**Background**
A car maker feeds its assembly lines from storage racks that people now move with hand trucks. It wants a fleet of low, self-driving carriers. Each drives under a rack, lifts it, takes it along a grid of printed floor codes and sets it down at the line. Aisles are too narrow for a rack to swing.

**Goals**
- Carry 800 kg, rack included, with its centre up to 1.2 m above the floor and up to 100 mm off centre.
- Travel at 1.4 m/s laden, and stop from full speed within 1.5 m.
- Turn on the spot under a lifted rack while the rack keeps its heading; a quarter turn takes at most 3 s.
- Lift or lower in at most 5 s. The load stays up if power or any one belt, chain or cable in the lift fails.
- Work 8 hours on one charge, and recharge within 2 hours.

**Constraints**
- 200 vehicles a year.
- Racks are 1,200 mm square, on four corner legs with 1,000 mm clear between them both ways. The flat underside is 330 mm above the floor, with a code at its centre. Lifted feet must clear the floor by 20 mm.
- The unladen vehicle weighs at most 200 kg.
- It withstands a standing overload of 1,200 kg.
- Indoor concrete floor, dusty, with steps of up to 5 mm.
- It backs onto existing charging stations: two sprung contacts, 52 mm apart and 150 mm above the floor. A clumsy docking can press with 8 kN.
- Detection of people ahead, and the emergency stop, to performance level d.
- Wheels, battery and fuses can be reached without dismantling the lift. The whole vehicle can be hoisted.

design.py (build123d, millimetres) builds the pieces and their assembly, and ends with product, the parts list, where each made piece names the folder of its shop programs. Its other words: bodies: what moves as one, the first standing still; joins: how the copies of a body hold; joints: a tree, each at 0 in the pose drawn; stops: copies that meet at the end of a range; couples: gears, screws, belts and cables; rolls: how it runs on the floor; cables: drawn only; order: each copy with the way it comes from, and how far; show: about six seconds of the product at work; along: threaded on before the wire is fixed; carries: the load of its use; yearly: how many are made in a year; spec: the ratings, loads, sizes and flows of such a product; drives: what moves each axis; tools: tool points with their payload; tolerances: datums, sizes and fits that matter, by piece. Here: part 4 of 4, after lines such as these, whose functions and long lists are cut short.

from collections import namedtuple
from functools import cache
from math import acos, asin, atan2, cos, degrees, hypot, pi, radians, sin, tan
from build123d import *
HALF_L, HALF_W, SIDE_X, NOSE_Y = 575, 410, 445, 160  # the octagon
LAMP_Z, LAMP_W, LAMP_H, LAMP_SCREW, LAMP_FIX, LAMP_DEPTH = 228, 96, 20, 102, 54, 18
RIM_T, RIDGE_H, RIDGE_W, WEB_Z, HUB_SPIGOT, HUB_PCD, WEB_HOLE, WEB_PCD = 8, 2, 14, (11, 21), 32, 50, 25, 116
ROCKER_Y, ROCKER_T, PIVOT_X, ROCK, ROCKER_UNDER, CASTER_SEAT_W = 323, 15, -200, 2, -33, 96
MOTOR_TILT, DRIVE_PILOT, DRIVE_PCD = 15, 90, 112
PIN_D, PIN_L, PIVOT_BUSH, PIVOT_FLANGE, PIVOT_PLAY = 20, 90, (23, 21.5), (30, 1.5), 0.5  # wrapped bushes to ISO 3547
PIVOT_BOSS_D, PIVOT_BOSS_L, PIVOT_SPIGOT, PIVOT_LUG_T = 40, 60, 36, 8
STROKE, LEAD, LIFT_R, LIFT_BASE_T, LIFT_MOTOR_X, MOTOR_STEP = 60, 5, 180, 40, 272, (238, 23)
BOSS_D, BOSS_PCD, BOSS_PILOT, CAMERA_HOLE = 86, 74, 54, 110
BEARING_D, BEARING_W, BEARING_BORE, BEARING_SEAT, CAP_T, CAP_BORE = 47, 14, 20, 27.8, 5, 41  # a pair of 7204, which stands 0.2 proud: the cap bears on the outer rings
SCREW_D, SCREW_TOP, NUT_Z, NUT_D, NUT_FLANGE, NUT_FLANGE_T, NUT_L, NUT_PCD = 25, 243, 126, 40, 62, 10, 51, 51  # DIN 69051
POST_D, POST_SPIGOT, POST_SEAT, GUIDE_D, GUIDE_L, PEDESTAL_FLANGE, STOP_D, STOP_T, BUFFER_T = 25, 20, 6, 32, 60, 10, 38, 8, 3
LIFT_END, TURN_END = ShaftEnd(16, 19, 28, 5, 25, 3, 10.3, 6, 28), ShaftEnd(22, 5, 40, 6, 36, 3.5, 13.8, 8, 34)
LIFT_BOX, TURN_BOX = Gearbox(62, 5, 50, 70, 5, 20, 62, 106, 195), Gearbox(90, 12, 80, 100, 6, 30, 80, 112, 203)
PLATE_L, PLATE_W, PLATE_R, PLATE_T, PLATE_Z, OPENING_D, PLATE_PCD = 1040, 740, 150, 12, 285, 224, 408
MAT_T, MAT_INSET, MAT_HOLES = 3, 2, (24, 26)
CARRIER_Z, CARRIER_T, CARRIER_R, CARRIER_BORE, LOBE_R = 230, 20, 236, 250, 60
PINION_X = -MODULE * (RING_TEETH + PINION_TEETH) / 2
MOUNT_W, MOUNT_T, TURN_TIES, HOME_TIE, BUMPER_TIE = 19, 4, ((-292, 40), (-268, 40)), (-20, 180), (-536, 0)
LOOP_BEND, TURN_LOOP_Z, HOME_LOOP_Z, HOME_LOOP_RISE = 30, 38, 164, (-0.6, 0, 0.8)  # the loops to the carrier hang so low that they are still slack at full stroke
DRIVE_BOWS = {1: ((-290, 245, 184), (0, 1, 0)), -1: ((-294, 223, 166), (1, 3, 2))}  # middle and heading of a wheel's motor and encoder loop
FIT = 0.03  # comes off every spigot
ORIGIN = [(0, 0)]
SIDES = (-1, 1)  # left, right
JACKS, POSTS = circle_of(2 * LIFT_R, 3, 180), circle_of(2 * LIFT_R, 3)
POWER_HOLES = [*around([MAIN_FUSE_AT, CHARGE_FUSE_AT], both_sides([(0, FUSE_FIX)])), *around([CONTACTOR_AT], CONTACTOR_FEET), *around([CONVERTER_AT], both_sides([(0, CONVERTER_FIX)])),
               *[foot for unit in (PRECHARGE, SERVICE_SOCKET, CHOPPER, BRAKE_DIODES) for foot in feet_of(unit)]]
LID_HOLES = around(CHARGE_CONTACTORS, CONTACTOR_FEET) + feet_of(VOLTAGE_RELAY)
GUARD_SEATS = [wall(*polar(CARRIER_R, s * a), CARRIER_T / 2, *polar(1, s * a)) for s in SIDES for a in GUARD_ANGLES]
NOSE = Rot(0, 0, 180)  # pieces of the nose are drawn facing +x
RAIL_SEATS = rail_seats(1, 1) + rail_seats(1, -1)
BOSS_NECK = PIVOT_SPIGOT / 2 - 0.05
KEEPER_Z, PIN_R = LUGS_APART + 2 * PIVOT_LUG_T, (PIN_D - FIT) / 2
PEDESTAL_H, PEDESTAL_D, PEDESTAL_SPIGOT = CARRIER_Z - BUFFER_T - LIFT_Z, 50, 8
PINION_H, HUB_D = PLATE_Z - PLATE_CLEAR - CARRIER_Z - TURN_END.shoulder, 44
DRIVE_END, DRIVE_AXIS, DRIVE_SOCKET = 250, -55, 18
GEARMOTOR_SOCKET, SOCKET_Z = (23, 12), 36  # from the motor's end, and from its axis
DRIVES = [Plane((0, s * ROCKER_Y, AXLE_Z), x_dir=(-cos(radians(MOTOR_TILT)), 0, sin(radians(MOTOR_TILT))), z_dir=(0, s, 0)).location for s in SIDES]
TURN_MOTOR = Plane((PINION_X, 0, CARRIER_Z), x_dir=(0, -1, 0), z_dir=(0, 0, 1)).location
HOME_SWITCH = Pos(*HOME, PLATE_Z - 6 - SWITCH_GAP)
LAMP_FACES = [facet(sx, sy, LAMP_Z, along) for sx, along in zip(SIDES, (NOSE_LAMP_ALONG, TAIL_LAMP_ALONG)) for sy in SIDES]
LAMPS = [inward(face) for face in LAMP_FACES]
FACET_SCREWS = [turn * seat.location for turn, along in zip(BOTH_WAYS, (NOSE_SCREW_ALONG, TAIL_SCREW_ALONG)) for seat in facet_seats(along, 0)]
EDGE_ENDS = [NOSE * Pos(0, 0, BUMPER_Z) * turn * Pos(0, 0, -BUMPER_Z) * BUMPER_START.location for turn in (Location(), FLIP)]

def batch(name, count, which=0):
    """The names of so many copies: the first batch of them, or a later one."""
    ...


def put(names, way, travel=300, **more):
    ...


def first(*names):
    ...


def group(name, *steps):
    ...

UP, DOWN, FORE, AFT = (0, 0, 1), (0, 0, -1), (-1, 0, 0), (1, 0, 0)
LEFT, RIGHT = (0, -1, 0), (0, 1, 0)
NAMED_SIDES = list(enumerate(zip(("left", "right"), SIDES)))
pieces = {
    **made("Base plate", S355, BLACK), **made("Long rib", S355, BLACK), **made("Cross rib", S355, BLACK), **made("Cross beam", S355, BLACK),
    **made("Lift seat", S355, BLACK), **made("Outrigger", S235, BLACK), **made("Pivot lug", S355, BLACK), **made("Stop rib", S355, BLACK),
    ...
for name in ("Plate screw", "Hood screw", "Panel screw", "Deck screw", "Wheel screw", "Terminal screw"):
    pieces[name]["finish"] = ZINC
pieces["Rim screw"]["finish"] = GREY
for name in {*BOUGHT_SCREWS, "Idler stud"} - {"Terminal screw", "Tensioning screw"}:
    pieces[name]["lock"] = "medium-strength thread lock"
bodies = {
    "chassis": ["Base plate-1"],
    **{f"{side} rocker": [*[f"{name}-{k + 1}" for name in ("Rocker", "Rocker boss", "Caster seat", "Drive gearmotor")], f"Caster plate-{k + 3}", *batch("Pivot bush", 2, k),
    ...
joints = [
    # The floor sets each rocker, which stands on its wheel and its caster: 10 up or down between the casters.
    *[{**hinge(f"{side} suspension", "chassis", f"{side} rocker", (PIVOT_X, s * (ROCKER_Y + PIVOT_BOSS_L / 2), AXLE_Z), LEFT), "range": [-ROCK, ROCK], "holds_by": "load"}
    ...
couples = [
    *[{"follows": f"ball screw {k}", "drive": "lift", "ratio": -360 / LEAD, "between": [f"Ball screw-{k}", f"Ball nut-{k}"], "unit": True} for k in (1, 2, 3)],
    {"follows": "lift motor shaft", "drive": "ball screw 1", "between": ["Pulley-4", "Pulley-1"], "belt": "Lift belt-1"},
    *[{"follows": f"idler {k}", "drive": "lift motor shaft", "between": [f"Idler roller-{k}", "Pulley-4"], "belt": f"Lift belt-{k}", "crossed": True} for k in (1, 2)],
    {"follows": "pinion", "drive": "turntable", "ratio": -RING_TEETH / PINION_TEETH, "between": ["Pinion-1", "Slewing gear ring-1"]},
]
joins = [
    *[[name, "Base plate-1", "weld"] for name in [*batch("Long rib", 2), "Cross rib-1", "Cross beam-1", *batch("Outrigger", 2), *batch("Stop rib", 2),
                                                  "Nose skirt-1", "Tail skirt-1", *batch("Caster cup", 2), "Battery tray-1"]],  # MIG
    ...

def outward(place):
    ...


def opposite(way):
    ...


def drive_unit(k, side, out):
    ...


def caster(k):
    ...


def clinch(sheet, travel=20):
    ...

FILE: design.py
def jack(k):
    n = k + 1
    pair = lambda i: [f"Bearing outer ring-{2 * k + i}", f"Bearing inner ring-{2 * k + i}"]
    return [
        group(f"bearings {n}", first(*pair(1)), put(pair(2), UP, 30), put(f"Bearing cap-{n}", UP, 20)),
        group(f"jack {n}", first(f"Ball screw-{n}", f"Ball nut-{n}"), put(f"Push tube-{n}", UP, 120), put(batch("Ball nut screw", 6, k), DOWN, 100),
              put(f"@bearings {n}", DOWN, 80), put(f"Locknut-{n}", DOWN, 40), put(f"Key-{n}", AFT, 30)),
        group(f"guide post {n}", first(f"Guide post-{n}"), put(f"Lift buffer-{n}", DOWN, 20), put(f"Stop disc-{n}", DOWN, 20), put(f"Stop screw-{n}", DOWN, 30)),
        group(f"guide {n}", first(f"Pedestal-{n}"), *[put(name, UP, 70) for name in batch("Guide bush", 2, k)], put(f"Lift buffer-{n + 3}", UP, 20), put(f"@guide post {n}", DOWN, 170))]


def lamp(k):
    n, out = k + 1, outward(LAMP_FACES[k].location)
    return [group(f"lamp {n}", first(f"Lamp bracket-{n}"), *clinch(f"Lamp bracket-{n}"), put(f"Marker lamp-{n}", out, 30), put(batch("Lamp screw", 2, k), opposite(out), 20)),
            put(f"@lamp {n}", opposite(out), 40), put(batch("Panel screw", 2, k), out, 20)]


def with_nuts(sheet, way, travel=300):
    name = sheet.lower()
    return [group(name, first(sheet), *clinch(sheet)), put(f"@{name}", way, travel)]


# The frame, the rockers and the nose cover are each coated after their last weld; the harness is laid and plugged in as the covers go on
order = [
    first("Base plate-1"), put(batch("Long rib", 2), UP), put(["Cross rib-1", "Cross beam-1"], UP), put([*batch("Outrigger", 2), *batch("Stop rib", 2), *batch("Lift seat", 3)], UP),
    put(batch("Stop seat", 2), LEFT, 90), put(batch("Stop seat", 2, 1), RIGHT, 90), put([*batch("Pivot lug", 4), *batch("Deck arm", 2)], UP),
    put([*batch("Stanchion", 4), *batch("Tail post", 2)], UP), put(batch("Caster cup", 2), UP), put(batch("Caster lid", 2), UP), put("Battery tray-1", UP),
    *with_nuts("Nose skirt-1", UP), *with_nuts("Tail skirt-1", UP),
    *caster(0), *caster(1), put(batch("Tie mount", 3), UP), put(batch("Battery runner", 2), UP), put(batch("Runner screw", 4), UP),
    *drive_unit(0, "left", LEFT), *drive_unit(1, "right", RIGHT),
    group("belt switches", first("Belt switch bracket-1"), put(batch("Belt switch", 2), RIGHT, 70), put(["Switch nut-4", "Switch nut-5"], LEFT, 30)),
    put("@belt switches", UP), put(batch("Belt bracket screw", 2), UP),

    *jack(0), *jack(1), *jack(2),
    group("camera tower", first("Camera bracket-1"), *clinch("Camera bracket-1", 130), put("Tie mount-4", LEFT, 50),
          put(["Code camera-1", "Camera window-1"], UP, 30), put(batch("Camera screw", 2), UP, 80),
          put(["Code camera-2", "Camera window-2"], DOWN, 130), put(batch("Camera screw", 2, 1), DOWN, 130)),
    group("limit switches", first("Switch bracket-1"), put(batch("Proximity switch", 2), FORE, 70), put(batch("Switch nut", 2), AFT, 60)),
    group("lift", first("Lift base-1"), put(batch("Camera dowel", 2), UP, 20), put(["Lift gearmotor-1", "Lift gearmotor shaft-1"], UP, 70),
          put(batch("Lift gearbox screw", 4), DOWN, 50), put("Key-4", AFT, 70), put([f"@jack {n}" for n in (1, 2, 3)], UP, 80), put(batch("Cap screw", 12), UP, 200),
          put(batch("Pulley", 4), DOWN, 40), put(batch("End washer", 4), DOWN, 30), put(batch("End screw", 4), DOWN, 40),
          *[put([f"Idler stud-{k}", f"Idler roller-{k}"], DOWN, 80) for k in (1, 2)], put(batch("Plain washer", 2), UP, 200), put(batch("Idler nut", 2), UP, 200),
          {"put": batch("Lift belt", 2), "in_place": "wound"},  # endless: slipped over the flanges with the idlers slack, then tensioned
          *[step for k, out in ((1, RIGHT), (2, LEFT)) for step in (group(f"tensioner {k}", first(f"Tensioning screw-{k}"), put(f"Tensioning locknut-{k}", opposite(out), 50)), put(f"@tensioner {k}", out, 60))],
          put([f"@guide {n}" for n in (1, 2, 3)], UP, 200), put(batch("Pedestal screw", 12), UP, 200),
          put("@limit switches", UP, 200), put("@camera tower", UP, 200), put(batch("Bracket screw", 6), UP, 200)),
    put(batch("Spherical washer", 3), UP), put("@lift", UP), put(batch("Plain washer", 5)[2:], UP), put(batch("Lift base screw", 3), UP), put(batch("Cable duct", 2), UP), put(batch("Duct screw", 4), UP),
    group("belly", first("Belly cover-1"), put("Camera shroud-1", UP, 20), put("Shroud collar-1", UP, 20)), put("@belly", DOWN, 150), put(batch("Belly screw", 8), DOWN, 60),

    group("carrier", first("Carrier-1"), put(["Turn gearmotor-1", "Turn gearmotor shaft-1"], DOWN, 70), put(batch("Turn gearbox screw", 4), UP, 50),
          {"put": ["Pinion key-1"], "path": [[-10, 0, 0], [0, 0, 60]]}, put("Proximity switch-3", UP, 70), put("Switch nut-3", UP, 40), put("Gear guard-1", UP, 100),
          *[put(f"Guard screw-{k}", outward(seat.location), 20) for k, seat in enumerate(GUARD_SEATS, 1)]),
    put("@carrier", UP), put(batch("Tube screw", 12) + batch("Post screw", 3), UP, 100),
    # The dowels are pressed in on the bench, each pair with the anvil under its own ring, so that no force goes through the balls.
    group("slewing ring", first("Slewing gear ring-1", "Slewing inner ring-1"), put(batch("Plate dowel", 2), UP, 50), put(batch("Ring dowel", 2), DOWN, 50)),
    put("@slewing ring", UP, 100), put(batch("Ring screw", 12), UP, 100),
    put("Pinion-1", UP, 60), put("Pinion washer-1", UP, 50), put("Pinion screw-1", UP, 50),

    group("electrics", first("Electrical tray-1"), put(batch("Edge clip", 2), LEFT, 50), put(batch("Edge clip", 2, 1), RIGHT, 50),
          put(batch("Servo drive", 4), FORE, 200), put(batch("Servo screw", 8), FORE, 200),
          put(["DIN rail-1", "Navigation computer-1"], UP, 200), put(batch("Device screw", 4), UP, 200), put(["Radio-1", "Safety controller-1", "Fuse block-1"], UP, 200),
          put(batch("Board spacer", 4), UP, 200), put("Control board-1", UP, 200), put(batch("Board screw", 4), UP, 200)),
    put("@electrics", UP), put(batch("Tray screw", 4), UP),
    put(["Main fuse-1", "Charge fuse-1", *batch("Contactor", 3), "Voltage relay-1", "Converter-1", "Precharge module-1", "Charging socket-1", "Brake chopper-1", "Diode module-1"], UP),
    put(batch("Power part screw", len(POWER_HOLES + LID_HOLES)), UP),
    put(batch("Deck bearer", 2), UP, 50), put("Deck-1", UP, 100), put(batch("Stanchion screw", 4) + batch("Rim screw", 2), UP, 60),
    put("Battery-1", AFT),  # it slides in and out at the tail, under the deck
    put("Bumper rail-1", FORE, 150), *[put(f"Rail screw-{k}", outward(NOSE * seat.location), 30) for k, seat in enumerate(RAIL_SEATS, 1)], put("Bumper safety edge-1", FORE, 150),
    *[put(f"Edge cap-{k}", opposite(outward(place)), 20) for k, place in enumerate(EDGE_ENDS, 1)],

    group("charging block", first("Charge block-1"), put(batch("Charge contact", 2), AFT, 20), put(batch("Contact sleeve", 2) + batch("Block sleeve", 2), FORE, 30),
          put(batch("Cable lug", 2), FORE, 20), put(batch("Terminal screw", 2), FORE, 30)),
    group("charging bar", first("Charge bracket-1"), put("@charging block", AFT, 50), put(batch("Block screw", 2), AFT, 50)),
    put("@charging bar", AFT, 80), put(batch("Charge bracket screw", 4) + batch("Battery washer", 2), AFT, 70), put(batch("Battery screw", 2), AFT, 70),

    group("scanner", first("Scanner bracket-1"), put("Laser scanner-1", DOWN, 60), put(batch("Scanner screw", 4), UP, 20)),
    group("nose", first("Nose cover-1"), *with_nuts("Nose liner-1", AFT, 200), *clinch("Nose cover-1"), put("Number plate-1", FORE, 20), put("Antenna-1", AFT, 20),
          put("@scanner", AFT, 100), put(batch("Scanner bracket screw", 4), UP, 20), *lamp(0), *lamp(1)),
    group("tail", first("Tail cover-1"), *clinch("Tail cover-1"), put("Reflector-1", AFT, 20), *lamp(2), *lamp(3)),
    put("@nose", FORE), put("@tail", AFT), *[put(f"Hood screw-{k}", outward(place), 60) for k, place in enumerate(FACET_SCREWS, 7)],
    group("left side", first("Left cover-1"), *clinch("Left cover-1"), *with_nuts("Wheel guard-1", RIGHT, 30), put("Hood screw-2", LEFT, 20),
          put("Display-1", RIGHT, 60), put(batch("Panel screw", 4, 2), LEFT, 20), put("Start button-1", LEFT, 60), put("Panel nut-1", RIGHT, 60)),
    group("controls", first("Control pocket-1"), *clinch("Control pocket-1", 60), put(["Emergency stop button-1", "Key switch-1"], RIGHT, 100), put(["Panel nut-4", "Panel nut-5"], LEFT, 50)),
    group("right side", first("Right cover-1"), *clinch("Right cover-1"), *with_nuts("Wheel guard-2", LEFT, 30), put("Hood screw-5", RIGHT, 20),
          put("@controls", LEFT, 60), put(batch("Panel screw", 4, 3), RIGHT, 20), put(["Push button-1", "Release switch-1"], RIGHT, 60), put(["Panel nut-2", "Panel nut-3"], LEFT, 60)),
    put("@left side", LEFT, 120), put(["Hood screw-1", "Hood screw-3"], LEFT, 20), put("@right side", RIGHT, 120), put(["Hood screw-4", "Hood screw-6"], RIGHT, 20),
    put(batch("Deck screw", 2) + batch("Rim screw", 10)[2:], UP, 50),
    group("plate", first("Lift plate-1"), put("Mat-1", UP, 20), put("Home target screw-1", DOWN, 20)),
    put("@plate", UP, 50), put(batch("Plate screw", 8), UP, 50),
]


# ================================================================ the harness
def cable(d, finish, way, loop=()):
    """A run over the chassis, bent at 3.5 diameters; it may go on in a free loop to a moving body."""
    spots = [Vector(p) for p in way]
    headings = [(b - a).normalized() for a, b in zip(spots, spots[1:])]
    marks = [(spots[0], headings[0])]
    for corner, before, after in zip(spots[1:], headings, headings[1:]):
        reach = 3.5 * d * tan(radians(before.get_angle(after)) / 2)
        marks += [(corner - before * reach, before)] * ((corner - marks[-1][0]).length > reach + 1) + [(corner + after * reach, after)]
    marks += [(spots[-1], headings[-1])] * ((spots[-1] - marks[-1][0]).length > 0.05)
    through = [("chassis", *mark) for mark in marks] + list(loop)
    return {"d": d, "finish": finish, "through": [[body, [round(v, 2) for v in point], [round(v, 3) for v in heading]] for body, point, heading in through]}


def drive_loop(k, which):
    """Bowed on its way to the socket, for the rocker's travel."""
    frame, rocker = Plane(DRIVES[k]), ("left rocker", "right rocker")[k]
    middle, heading = [Vector(x, SIDES[k] * y, z) for x, y, z in DRIVE_BOWS[which]]
    return [(rocker, middle, heading.normalized()), (rocker, frame.from_local_coords((DRIVE_END + 8, 0, DRIVE_AXIS + which * DRIVE_SOCKET)), -frame.x_dir)]


def carrier_loop(end, heading, height):
    """Comes along heading, and at that height turns up into a socket under the carrier."""
    corner = Vector(end.X, end.Y, height)
    return [("carrier", corner - Vector(heading) * LOOP_BEND, heading), ("carrier", corner + Vector(UP) * LOOP_BEND, UP), ("carrier", end, UP)]


def turn_socket(which):
    return Plane(TURN_MOTOR).from_local_coords((TURN_BOX.reach - GEARMOTOR_SOCKET[0], -which * GEARMOTOR_SOCKET[1], TURN_BOX.housing / 2 - TURN_BOX.length - SOCKET_Z))


def lamp_plug(k):
    return Plane(LAMPS[k]).from_local_coords((0, 0, LAMP_DEPTH + 4))


MOTOR, ENCODER, PLUS, MINUS, SUPPLY, DATA, SIGNAL = [f"{colour} rubber" for colour in ("orange", "green", "red", "black", "brown", "violet", "grey")]

# Rails
#   51.2 V, 80 A: battery, main fuse, drive contactor, fuse block (5 x 30 A), servo drives and brake chopper; 16 mm2 cores, a thin-wall pair of 4 mm2 to each.
#     The precharge relay fills the drives through 22 ohm (2.7 A at most) before the contactor closes. The chopper takes what a full or cut-off battery cannot.
#   51.2 V, 30 A: charge contacts, a contactor in each pole, charge fuse (40 A), main fuse, battery. Neither pole is bonded to the frame.
#     The control board closes the plus contactor and the safety controller the minus one, each only at a standstill and once the voltage relay sees a charger.
#     The robot leaves the dock only when both mirror contacts read open and the relay reads no voltage.
#     The charging socket behind the left cover goes straight to the charge fuse: a charger there wakes a flat battery.
#   24 V, 10 A: battery's auxiliary socket (on with the key switch), converter, fuse block (4 x 4 A), safety controller, radio, computer, control board.
#   5 V, 1 A and 3.3 V, 0.3 A: on the control board.
# Motors, with their brakes in the same cable, and encoders
#   wheels: servo drives 1 (left) and 4 (right), 19 A, 45 A peak; lift: drive 2, held to 6.5 A, 10 A peak; turntable: drive 3, 10 A, 20 A peak.
#   Each drive switches its motor's brake (24 V, 0.4 A) and reads its encoder; CAN runs computer, control board, drives 4 to 1.
#   The release key is only an input. The safety controller frees both wheel brakes through the diode module, with the torque off and from a standstill,
#     and drops them at 0.3 m/s, at the stop button, or after 60 s; the key must then return to off. Without power, wheels and turntable each have a hand lever.
# Safety controller, in: stop button (two channels), bumper, scanner, both wheels' speeds, both belt switches, reset, release key (two channels), voltage relay, four mirror contacts.
#   Out: precharge relay, drive contactor, minus contactor, brake release, the drives' STO, and the scanner's field for the speed. It brakes by the drives first and cuts them after (stop category 1).
# Control board: both limit switches, home switch and start button in; four lamps, the plus contactor's coil and its own buzzer out.
# Computer: both cameras, scanner, safety controller, display and radio by Ethernet, the battery's management by RS485. Cameras and display get 24 V in the same cable.
#   There is no fan: the drives give their heat to the aluminium tray, and that to the frame.
# Each free loop starts at a tie mount or an edge clip. The ties, the other mounts, the edge guards and the plugs are left out
cables = [
    cable(8, MOTOR, [(-369, -164, 204), (-420, -164, 204), (-420, -72, 204), (-420, -72, 260), (-420, -204, 260), (-420, -204, 188), (-332, -204, 188)], drive_loop(0, 1)),  # left wheel: motor and brake
    cable(8, MOTOR, [(-369, 124, 204), (-416, 124, 204), (-416, 124, 260), (-416, 204, 260), (-416, 204, 188), (-332, 204, 188)], drive_loop(1, 1)),  # right wheel: motor and brake
    cable(6, ENCODER, [(-369, -124, 204), (-400, -124, 204), (-400, -124, 152), (-400, -204, 152), (-332, -204, 152)], drive_loop(0, -1)),  # left wheel: encoder
    cable(6, ENCODER, [(-369, 164, 204), (-412, 164, 204), (-412, 120, 204), (-412, 120, 152), (-412, 204, 152), (-332, 204, 152)], drive_loop(1, -1)),  # right wheel: encoder
    cable(7, MOTOR, [(-369, -68, 204), (-408, -68, 204), (-408, -128, 204), (-408, -128, 120), (-408, -212, 120), (232, -212, 120), (232, -120, 120), (232, -120, 228), (232, -172, 228), (284, -172, 228), (284, -172, 198)]),  # lift: motor and brake
    cable(6, ENCODER, [(-369, -28, 204), (-392, -28, 204), (-392, 16, 204), (-392, 16, 248), (-392, -57, 248), (-312, -57, 248), (-312, -57, 120), (180, -57, 120), (180, -172, 120), (180, -172, 220), (260, -172, 220), (260, -172, 198)]),  # lift: encoder
    cable(7, MOTOR, [(-369, 28, 204), (-416, 28, 204), (-416, 28, 264), (-416, 88, 264), (-292, 88, 264), (-292, 88, TURN_LOOP_Z), (-292, 40, TURN_LOOP_Z)], carrier_loop(turn_socket(1), LEFT, TURN_LOOP_Z)),  # turntable: motor and brake
    cable(6, ENCODER, [(-369, 68, 204), (-392, 68, 204), (-392, 112, 204), (-392, 112, 252), (-320, 112, 252), (-320, 112, TURN_LOOP_Z), (-268, 112, TURN_LOOP_Z), (-268, 40, TURN_LOOP_Z)], carrier_loop(turn_socket(-1), LEFT, TURN_LOOP_Z)),  # turntable: encoder
    cable(7, PLUS, [(468, -203, 204), (468, -236, 204), (196, -236, 204), (196, -336, 204), (196, -336, 66)]),  # battery plus to main fuse
    cable(7, PLUS, [(196, -288, 66), (196, -288, 100), (196, -204, 100), (252, -204, 100), (252, -204, 176), (252, -264, 176), (252, -264, 96)]),  # main fuse to drive contactor
    cable(7, PLUS, [(276, -264, 96), (276, -264, 136), (276, -212, 136), (-228, -212, 136), (-228, -212, 216), (-228, -264, 216), (-344, -264, 216), (-344, -192, 216), (-344, -192, 160), (-424, -192, 160), (-424, -192, 130)]),  # drive contactor to fuse block
    cable(7, MINUS, [(456, -203, 204), (456, -228, 204), (312, -228, 204), (312, -136, 204), (224, -136, 204), (224, -136, 116), (224, -188, 116), (172, -188, 116), (172, -104, 116), (-312, -104, 116), (-312, -104, 248), (-312, -176, 248), (-424, -176, 248), (-424, -176, 130)]),  # battery minus to fuse block
    cable(7, SUPPLY, [(-440, -192, 130), (-440, -192, 220), (-492, -192, 220), (-492, -192, 168), (-396, -192, 168), (-396, -124, 168), (-369, -124, 168)]),  # 48 V to the left wheel drive
    cable(7, SUPPLY, [(-440, -180, 130), (-440, -180, 220), (-492, -180, 220), (-492, -28, 220), (-404, -28, 220), (-404, -28, 168), (-369, -28, 168)]),  # 48 V to the lift drive
    cable(7, SUPPLY, [(-440, -164, 130), (-440, -164, 240), (-348, -164, 240), (-348, 68, 240), (-400, 68, 240), (-400, 68, 168), (-369, 68, 168)]),  # 48 V to the turntable drive
    cable(7, SUPPLY, [(-440, -148, 130), (-440, -148, 220), (-368, -148, 220), (-368, 164, 220), (-420, 164, 220), (-420, 164, 168), (-369, 164, 168)]),  # 48 V to the right wheel drive
    cable(6, SUPPLY, [(-440, -136, 130), (-440, -136, 188), (-376, -136, 188), (-376, -136, 120), (-376, 208, 120), (160, 208, 120), (160, 292, 120), (160, 292, 82)]),  # brake chopper
    cable(4, PLUS, [(247, -264, 92), (192, -264, 92), (192, -236, 92), (148, -236, 92), (148, -272, 92), (148, -272, 66)]),  # precharge, from the drive contactor's battery side
    cable(4, PLUS, [(281, -264, 92), (296, -264, 92), (296, -316, 92), (296, -316, 120), (148, -316, 120), (148, -316, 84), (148, -288, 84), (148, -288, 66)]),  # precharge, to the drive contactor's load side
    cable(7, PLUS, [(208, -288, 66), (208, -288, 100), (248, -372, 100), (248, -372, 66)]),  # main fuse to charge fuse
    cable(7, PLUS, [(256, -324, 66), (256, -324, 204), (392, -348, 204), (392, -348, 176)]),  # charge fuse to the plus contactor
    cable(7, PLUS, [(552, -26, 180), (552, -26, 228), (552, -160, 228), (518, -224, 228), (460, -224, 228), (416, -348, 228), (416, -348, 176)]),  # plus contact to its contactor
    cable(7, MINUS, [(552, 26, 180), (552, 26, 236), (552, -160, 236), (518, -224, 236), (428, -224, 236), (392, -248, 236), (392, -248, 176)]),  # minus contact to its contactor
    cable(7, MINUS, [(484, -203, 204), (484, -248, 204), (416, -248, 204), (416, -248, 176)]),  # battery minus to the minus contactor
    cable(6, PLUS, [(148, -368, 96), (148, -368, 124), (240, -324, 124), (240, -324, 66)]),  # charging socket to charge fuse
    cable(6, MINUS, [(148, -352, 96), (148, -352, 140), (148, -280, 140), (316, -280, 140), (316, -280, 204), (496, -280, 204), (496, -203, 204)]),  # charging socket to battery minus
    cable(3, PLUS, [(416, -342.5, 172), (416, -308, 172), (352, -308, 172), (352, -308, 156)]),  # plus contact's voltage to the voltage relay
    cable(3, MINUS, [(392, -252.5, 172), (392, -288, 172), (352, -288, 172), (352, -288, 156)]),  # minus contact's voltage to the voltage relay
    cable(6, SUPPLY, [(456, 203, 204), (456, 264, 204), (252, 264, 204), (252, 264, 72)]),  # battery to converter
    cable(6, SUPPLY, [(216, 264, 72), (216, 264, 128), (216, 208, 128), (-376, 208, 128), (-376, 12, 128), (-376, 12, 212), (-376, -140, 212), (-456, -140, 212), (-456, -140, 130)]),  # converter to fuse block
    cable(4, SUPPLY, [(-472, -140, 130), (-472, -140, 164), (-472, -112, 164), (-472, -112, 150)]),  # 24 V to the safety controller
    cable(4, SUPPLY, [(-472, -156, 130), (-472, -156, 184), (-472, -64, 184), (-472, -64, 140)]),  # 24 V to the radio
    cable(4, SUPPLY, [(-472, -173, 130), (-472, -173, 153), (-431, -173, 153), (-431, -24, 153), (-431, -24, 129)]),  # 24 V to the computer
    cable(4, SUPPLY, [(-472, -188, 130), (-472, -188, 144), (-500, -188, 144), (-500, -72, 144), (-464, -72, 144), (-464, 100, 144), (-492, 100, 144), (-492, 100, 86.6)]),  # 24 V to the control board
    cable(4, SUPPLY, [(292, 268, 64), (292, 268, 140), (292, 208, 140), (-400, 208, 140), (-400, -100, 140), (-400, -100, 168), (-440, -100, 168), (-440, -100, 150)]),  # diode module to the safety controller's release output
    cable(4, SIGNAL, [(292, 280, 64), (292, 280, 88), (168, 280, 88), (168, 280, 132), (168, 216, 132), (-348, 216, 132), (-348, 244, 132), (-348, 244, 100), (-348, -128, 100), (-384, -128, 100), (-384, -128, 148), (-369, -128, 148)]),  # diode module to the left wheel's brake terminals
    cable(4, SIGNAL, [(292, 292, 64), (292, 292, 80), (176, 292, 80), (176, 264, 80), (176, 264, 144), (176, 208, 144), (-292, 208, 144), (-292, 208, 216), (-392, 208, 216), (-392, 172, 216), (-392, 172, 148), (-369, 172, 148)]),  # diode module to the right wheel's brake terminals
    cable(4, SIGNAL, [(252, 370, 92), (252, 316, 92), (140, 316, 92), (140, 216, 92), (140, 216, 124), (-380, 216, 124), (-380, -44, 124), (-456, -44, 124), (-456, -44, 164), (-456, -88, 164), (-456, -88, 150)]),  # release key, two channels
    cable(4, SIGNAL, [(352, 328.5, 212), (352, 308, 212), (352, 308, 168), (320, 308, 168), (320, 76, 168), (-320, 76, 168), (-320, -88, 168), (-320, -88, 248), (-440, -88, 248), (-440, -88, 150)]),  # stop button, two channels
    cable(4, SIGNAL, [(256, 370, 236), (256, 272, 236), (256, 272, 140), (168, 272, 140), (168, 216, 140), (-368, 216, 140), (-368, 216, 180), (-368, -64, 180), (-456, -64, 180), (-456, -96, 180), (-456, -96, 150)]),  # reset button
    cable(3, SIGNAL, [(-590, 0, 46), (-590, 0, 64), (-560, 0, 64), (-560, 0, 36), (-520, 0, 36), (-520, -100, 36), (-520, -100, 164), (-472, -100, 164), (-472, -100, 150)]),  # bumper
    cable(5, SIGNAL, [(-489, -8, 172), (-468, -8, 172), (-468, -52, 172), (-508, -52, 172), (-508, -88, 172), (-472, -88, 172), (-472, -88, 150)]),  # scanner: supply, field selection and safety outputs
    cable(4, ENCODER, [(-369, -116, 148), (-384, -116, 148), (-384, -116, 176), (-384, -144, 176), (-424, -144, 176), (-424, -108, 176), (-424, -108, 150)]),  # left wheel's speed to the safety controller
    cable(4, ENCODER, [(-369, 160, 148), (-392, 160, 148), (-392, -96, 148), (-392, -96, 176), (-424, -96, 176), (-424, -96, 150)]),  # right wheel's speed to the safety controller
    cable(4, SIGNAL, [(260, 100, 44), (260, 184, 44), (140, 184, 44), (140, 184, 136), (140, 212, 136), (-384, 212, 136), (-384, 212, 164), (-384, 176, 164), (-384, 176, 212), (-384, -96, 212), (-440, -96, 212), (-440, -96, 150)]),  # lower belt's switch
    cable(4, SIGNAL, [(284, 100, 56), (284, 116, 56), (284, 116, 160), (284, 72, 160), (-320, 72, 160), (-320, -108, 160), (-320, -108, 248), (-440, -108, 248), (-440, -108, 150)]),  # upper belt's switch
    cable(4, SIGNAL, [(264, -248, 91), (264, -248, 144), (264, -216, 144), (-192, -216, 144), (-192, -216, 172), (-220, -216, 172), (-220, -216, 228), (-348, -216, 228), (-348, -120, 228), (-440, -120, 228), (-440, -120, 150)]),  # drive contactor: coil and mirror contact
    cable(4, SIGNAL, [(148, -256, 66), (148, -256, 88), (148, -216, 88), (148, -216, 116), (-428, -216, 116), (-428, -216, 216), (-428, -176, 216), (-456, -176, 216), (-456, -120, 216), (-456, -120, 150)]),  # precharge relay: coil and mirror contact
    cable(4, SIGNAL, [(404, -232, 171), (404, -232, 188), (260, -232, 188), (260, -260, 188), (260, -260, 132), (260, -216, 132), (-304, -216, 132), (-304, -172, 132), (-304, -172, 164), (-304, -200, 164), (-500, -200, 164), (-500, -120, 164), (-472, -120, 164), (-472, -120, 150)]),  # minus contactor: coil and mirror contact
    cable(3, SIGNAL, [(408, -332, 171), (408, -332, 184), (408, -216, 184), (408, -216, 128), (-400, -216, 128), (-400, -112, 128), (-400, -112, 164), (-456, -112, 164), (-456, -112, 150)]),  # plus contactor: mirror contact
    cable(4, SIGNAL, [(352, -296, 156), (352, -296, 176), (352, -252, 176), (352, -252, 124), (352, -216, 124), (-416, -216, 124), (-416, -216, 180), (-416, -104, 180), (-456, -104, 180), (-456, -104, 150)]),  # voltage relay: supply and contacts
    cable(4, SIGNAL, [(-424, -120, 150), (-424, -120, 168), (-424, -168, 168), (-424, -168, 196), (-384, -168, 196), (-384, -168, 148), (-369, -168, 148)]),  # safety controller to the drives: logic supply and STO
    cable(4, SIGNAL, [(-369, -160, 148), (-384, -160, 148), (-384, -72, 148), (-369, -72, 148)]),  # logic supply and STO from drive to drive
    cable(4, SIGNAL, [(-369, -64, 148), (-384, -64, 148), (-384, 24, 148), (-369, 24, 148)]),  # logic supply and STO from drive to drive
    cable(4, SIGNAL, [(-369, 32, 148), (-384, 32, 148), (-384, 120, 148), (-369, 120, 148)]),  # logic supply and STO from drive to drive
    cable(4, DATA, [(-369, -160, 168), (-384, -160, 168), (-384, -160, 196), (-384, -72, 196), (-384, -72, 168), (-369, -72, 168)]),  # CAN from drive to drive
    cable(4, DATA, [(-369, -64, 168), (-412, -64, 168), (-412, 24, 168), (-369, 24, 168)]),  # CAN from drive to drive
    cable(4, DATA, [(-369, 32, 168), (-396, 32, 168), (-396, 120, 168), (-369, 120, 168)]),  # CAN from drive to drive
    cable(4, DATA, [(-404, 116, 86.6), (-404, 116, 168), (-404, 88, 168), (-432, 88, 168), (-432, 128, 168), (-369, 128, 168)]),  # CAN, control board to the drives
    cable(4, DATA, [(-412, 56, 129), (-412, 56, 144), (-412, 100, 144), (-440, 100, 144), (-440, 100, 116), (-404, 100, 116), (-404, 100, 86.6)]),  # CAN, computer to control board
    cable(4, DATA, [(-412, -24, 129), (-412, -24, 156), (-384, -24, 156), (-384, -64, 156), (-424, -64, 156), (-424, -64, 140)]),  # Ethernet to the radio
    cable(2, SIGNAL, [(-572, 0, 216), (-440, 0, 216), (-440, 0, 200), (-440, -56, 200), (-440, -56, 140)]),  # the antenna's coaxial lead to the radio
    cable(4, DATA, [(-412, -4, 129), (-412, -4, 156), (-376, -4, 156), (-376, -4, 128), (-376, -88, 128), (-376, -88, 164), (-424, -88, 164), (-424, -88, 150)]),  # Ethernet to the safety controller
    cable(4, DATA, [(-489, 8, 172), (-432, 8, 172), (-432, 36, 172), (-432, 36, 129)]),  # scanner: Ethernet
    cable(4, DATA, [(476, 203, 204), (476, 276, 204), (248, 276, 204), (248, 276, 144), (168, 276, 144), (168, 212, 144), (-372, 212, 144), (-372, 56, 144), (-432, 56, 144), (-432, 56, 129)]),  # RS485 to battery management
    cable(5, DATA, [(0, -43, 220), (0, -64, 220), (-40, -64, 220), (-40, 76, 220), (-40, 76, 184), (-320, 76, 184), (-320, 76, 248), (-376, 76, 248), (-376, 76, 156), (-448, 76, 156), (-448, 16, 156), (-412, 16, 156), (-412, 16, 129)]),  # upward camera
    cable(5, DATA, [(-43, 0, 176), (-64, 0, 176), (-64, 72, 176), (-324, 72, 176), (-324, 36, 176), (-324, 36, 260), (-376, 36, 260), (-376, 36, 200), (-412, 36, 200), (-412, 36, 129)]),  # downward camera
    cable(4, DATA, [(-324, -376.5, 124), (-324, -360, 124), (-324, -360, 196), (-376, -360, 196), (-376, -4, 196), (-432, -4, 196), (-432, -4, 129)]),  # display
    cable(4, SIGNAL, [(352, 328.5, 164), (352, 280, 164), (352, 280, 204), (496, 280, 204), (496, 203, 204)]),  # key switch to battery management
    cable(3, SIGNAL, [(404, -332, 171), (404, -332, 192), (404, -208, 192), (404, -208, 132), (276, -208, 132), (276, -232, 132), (276, -232, 108), (64, -232, 108), (64, -208, 108), (-392, -208, 108), (-392, 76, 108), (-468, 76, 108), (-468, 116, 108), (-492, 116, 108), (-492, 116, 86.6)]),  # plus contactor: coil
    cable(4, SIGNAL, [(-89, 0, 132), (-72, 0, 132), (-72, 0, 184), (-72, 68, 184), (-320, 68, 184), (-320, 104, 184), (-320, 104, 248), (-376, 104, 248), (-376, 104, 160), (-376, 132, 160), (-404, 132, 160), (-404, 132, 86.6)]),  # lower limit switch
    cable(4, SIGNAL, [(-89, 0, 192), (-72, 0, 192), (-72, 68, 192), (-320, 68, 192), (-320, 68, 248), (-320, 148, 248), (-404, 148, 248), (-404, 148, 86.6)]),  # upper limit switch
    cable(4, SIGNAL, [(-404, 164, 86.6), (-404, 164, 136), (-404, 200, 136), (-312, 200, 136), (-312, 64, 136), (-312, 64, 164), (-60, 64, 164), (-60, 64, 204), (-60, -71, 204), (-20, -71, 204), (-20, -71, HOME_TIE[1])], carrier_loop((HOME_SWITCH * Pos(0, 0, -58)).position, HOME_LOOP_RISE, HOME_LOOP_Z)),  # home switch
    cable(4, SIGNAL, [(-324, -370, 220), (-324, -352, 220), (-324, -352, 192), (-372, -352, 192), (-372, -220, 192), (-372, -220, 84), (-372, 208, 84), (-404, 208, 84), (-404, 208, 116), (-404, 180, 116), (-404, 180, 86.6)]),  # start button
    cable(3, SIGNAL, [lamp_plug(0), (-472, -264, 228), (-448, -264, 228), (-448, -168, 228), (-448, -168, 148), (-448, 132, 148), (-492, 132, 148), (-492, 132, 86.6)]),  # nose lamp, left
    cable(3, SIGNAL, [lamp_plug(1), (-472, 264, 228), (-452, 264, 228), (-452, 148, 228), (-492, 148, 228), (-492, 148, 86.6)]),  # nose lamp, right
    cable(3, SIGNAL, [lamp_plug(2), (466, -284, 228), (452, -284, 228), (452, -256, 228), (452, -256, 196), (452, -224, 196), (432, -224, 196), (416, -208, 196), (416, -208, 80), (188, -208, 80), (188, -208, 116), (-392, -208, 116), (-392, 72, 116), (-468, 72, 116), (-468, 164, 116), (-492, 164, 116), (-492, 164, 86.6)]),  # tail lamp, left
    cable(3, SIGNAL, [lamp_plug(3), (466, 284, 228), (428, 284, 228), (428, 216, 228), (428, 216, 136), (-412, 216, 136), (-412, 180, 136), (-492, 180, 136), (-492, 180, 86.6)]),  # tail lamp, right
]


def fit(centre, d, z, size, **more):
    return {"at": [round(centre[0] + d / 2, 3), round(centre[1], 3), z], "size": size, **more}


def drawing(seat, *fits):
    """Datum A is the face on which the piece seats, datum B its first fit."""
    return {"general": "ISO 2768-mK", "datums": [list(seat), fits[0]["at"]], "features": list(fits)}


tolerances = {
    "Lift base": drawing((0, CAMERA_HOLE, LIFT_BASE_T), *[fit(post, BOSS_PILOT, LIFT_BASE_T - 4, "H7", position=0.05) for post in POSTS],
                         *[fit(screw_at, BEARING_D, LIFT_BASE_T - BEARING_W, "H7", position=0.05, ra=1.6) for screw_at in JACKS], fit((LIFT_MOTOR_X, 0), LIFT_BOX.pilot, 10, "H7"),
                         *[{"at": [round(x + (BEARING_D + CAP_BORE) / 4, 3), round(y, 3), LIFT_BASE_T - BEARING_SEAT], "place": 0.08} for x, y in JACKS]),
    "Pedestal": drawing((BOSS_D / 2 - 2, 0, 0), fit(*ORIGIN, BOSS_PILOT - FIT, -4, "h7"), fit(*ORIGIN, GUIDE_D, PEDESTAL_H - GUIDE_L / 2, "H7", position=0.05)),
    "Guide post": drawing((POST_D / 2 - 1, 0, 0), fit(*ORIGIN, POST_SPIGOT - FIT, -2, "h7")),
    "Push tube": drawing((-NUT_D / 2 - 2, 0, 0), fit(*ORIGIN, NUT_D, 10, "H8")),
    "Carrier": drawing((0, CARRIER_R - 10, 0), fit(POSTS[0], POST_SPIGOT, 3, "H8"), fit((PINION_X, 0), TURN_BOX.pilot, 10, "H7", position=0.1)),
    "Pinion": drawing((0, HUB_D / 2 - 2, 0), fit(*ORIGIN, -TURN_END.d, 10, "H7")),
    "Wheel centre": drawing((0, HUB_SPIGOT / 2 + 2, WEB_Z[0]), fit(*ORIGIN, HUB_SPIGOT, WEB_Z[0] + 4, "H7")),
    "Rocker": drawing((PIVOT_X / 2, 0, 0), fit((PIVOT_X, 0), PIVOT_SPIGOT, ROCKER_T / 2, "H8"), fit(*ORIGIN, DRIVE_PILOT, ROCKER_T / 2, "H7")),
    "Rocker boss": drawing((PIVOT_BOSS_D / 2 - 1, 0, ROCKER_T), fit(*ORIGIN, PIVOT_BUSH[0], 10, "H7"), fit(*ORIGIN, 2 * BOSS_NECK, ROCKER_T / 2, "h9")),
    "Pivot pin": drawing((0, 5, 0), fit(*ORIGIN, 2 * PIN_R, PIN_L / 2, "h6", ra=0.4)),
    "Pivot lug": drawing((0, PIN_D, 0), fit(*ORIGIN, PIN_D, PIVOT_LUG_T / 2, "H8")),
}

PAYLOAD = 800
product = {
    "name": "Warehouse lifting AGV, under-rack mobile robot for 800 kg",
    "yearly": 200,
    "pieces": pieces,
    "bodies": bodies,
    "joins": joins,
    "joints": joints,
    "couples": couples,
    "stops": [
        *[{"joint": f"{side} suspension", "at": end, "between": [f"Bump pad-{2 * k + n}", f"Stop seat-{2 * k + n}"]} for k, (side, _) in NAMED_SIDES for n, end in ((1, -ROCK), (2, ROCK))],
        {"joint": "lift", "at": 0, "between": ["Carrier-1", "Lift buffer-4"]},
        {"joint": "lift", "at": STROKE, "between": ["Lift buffer-1", "Pedestal-1"]}],
    "drives": [
        # The wheels' peak is for spinning on the spot. In travel their drives keep to 1.4 m/s, and brake with no more than the spring brakes' 48 N m: 0.93 m/s2 when laden.
        *[{"joint": f"{side} wheel", "by": [f"Drive gearmotor-{k + 1}", f"Drive output flange-{k + 1}"], "rated": 43, "peak": 100, "speed": 802, "brake": True} for k, (side, _) in NAMED_SIDES],
        # The lift's motor could give 19 kN continuously; its drive limits the current to spare belt and screws.
        # Its brake holds 22 N m behind the gearbox, against the 6 N m with which the load turns the screws back.
        {"joint": "lift", "by": ["Lift gearmotor-1", "Lift gearmotor shaft-1"], "rated": 12500, "peak": 19000, "speed": 15, "brake": True},
        {"joint": "turntable", "by": ["Turn gearmotor-1", "Turn gearmotor shaft-1"], "rated": 240, "peak": 480, "speed": 75, "brake": True}],
    "tools": [{"on": "Mat-1", "at": [0, 0, PLATE_Z + PLATE_T + MAT_T], "payload_kg": PAYLOAD}],
    "carries": [{"on": ["Mat-1"], "newtons": round(9.81 * PAYLOAD)}],
    "rolls": {"along": FORE, "wheels": [["left wheel", "Tyre-1"], ["right wheel", "Tyre-2"], *[[f"caster axle {k}", f"Caster wheel-{k}"] for k in range(1, 9)]]},
    "cables": cables,
    "order": order,
    "tolerances": tolerances,
    "show": [{"move": {"roll": 500}, "seconds": 1.2}, {"move": {"lift": STROKE}, "seconds": 1.5}, {"move": {"turntable": 180}, "seconds": 2.4},
             {"move": {"roll": 1000}, "seconds": 1.2}, {"move": {"lift": 0}, "seconds": 1.2}],
    "spec": {"grams": 200000, "volts": 51.2, "watts": 300, "run_hours": 8, "size": [2 * HALF_L + 40, 2 * HALF_W + 10, PLATE_Z + PLATE_T + MAT_T]},
}
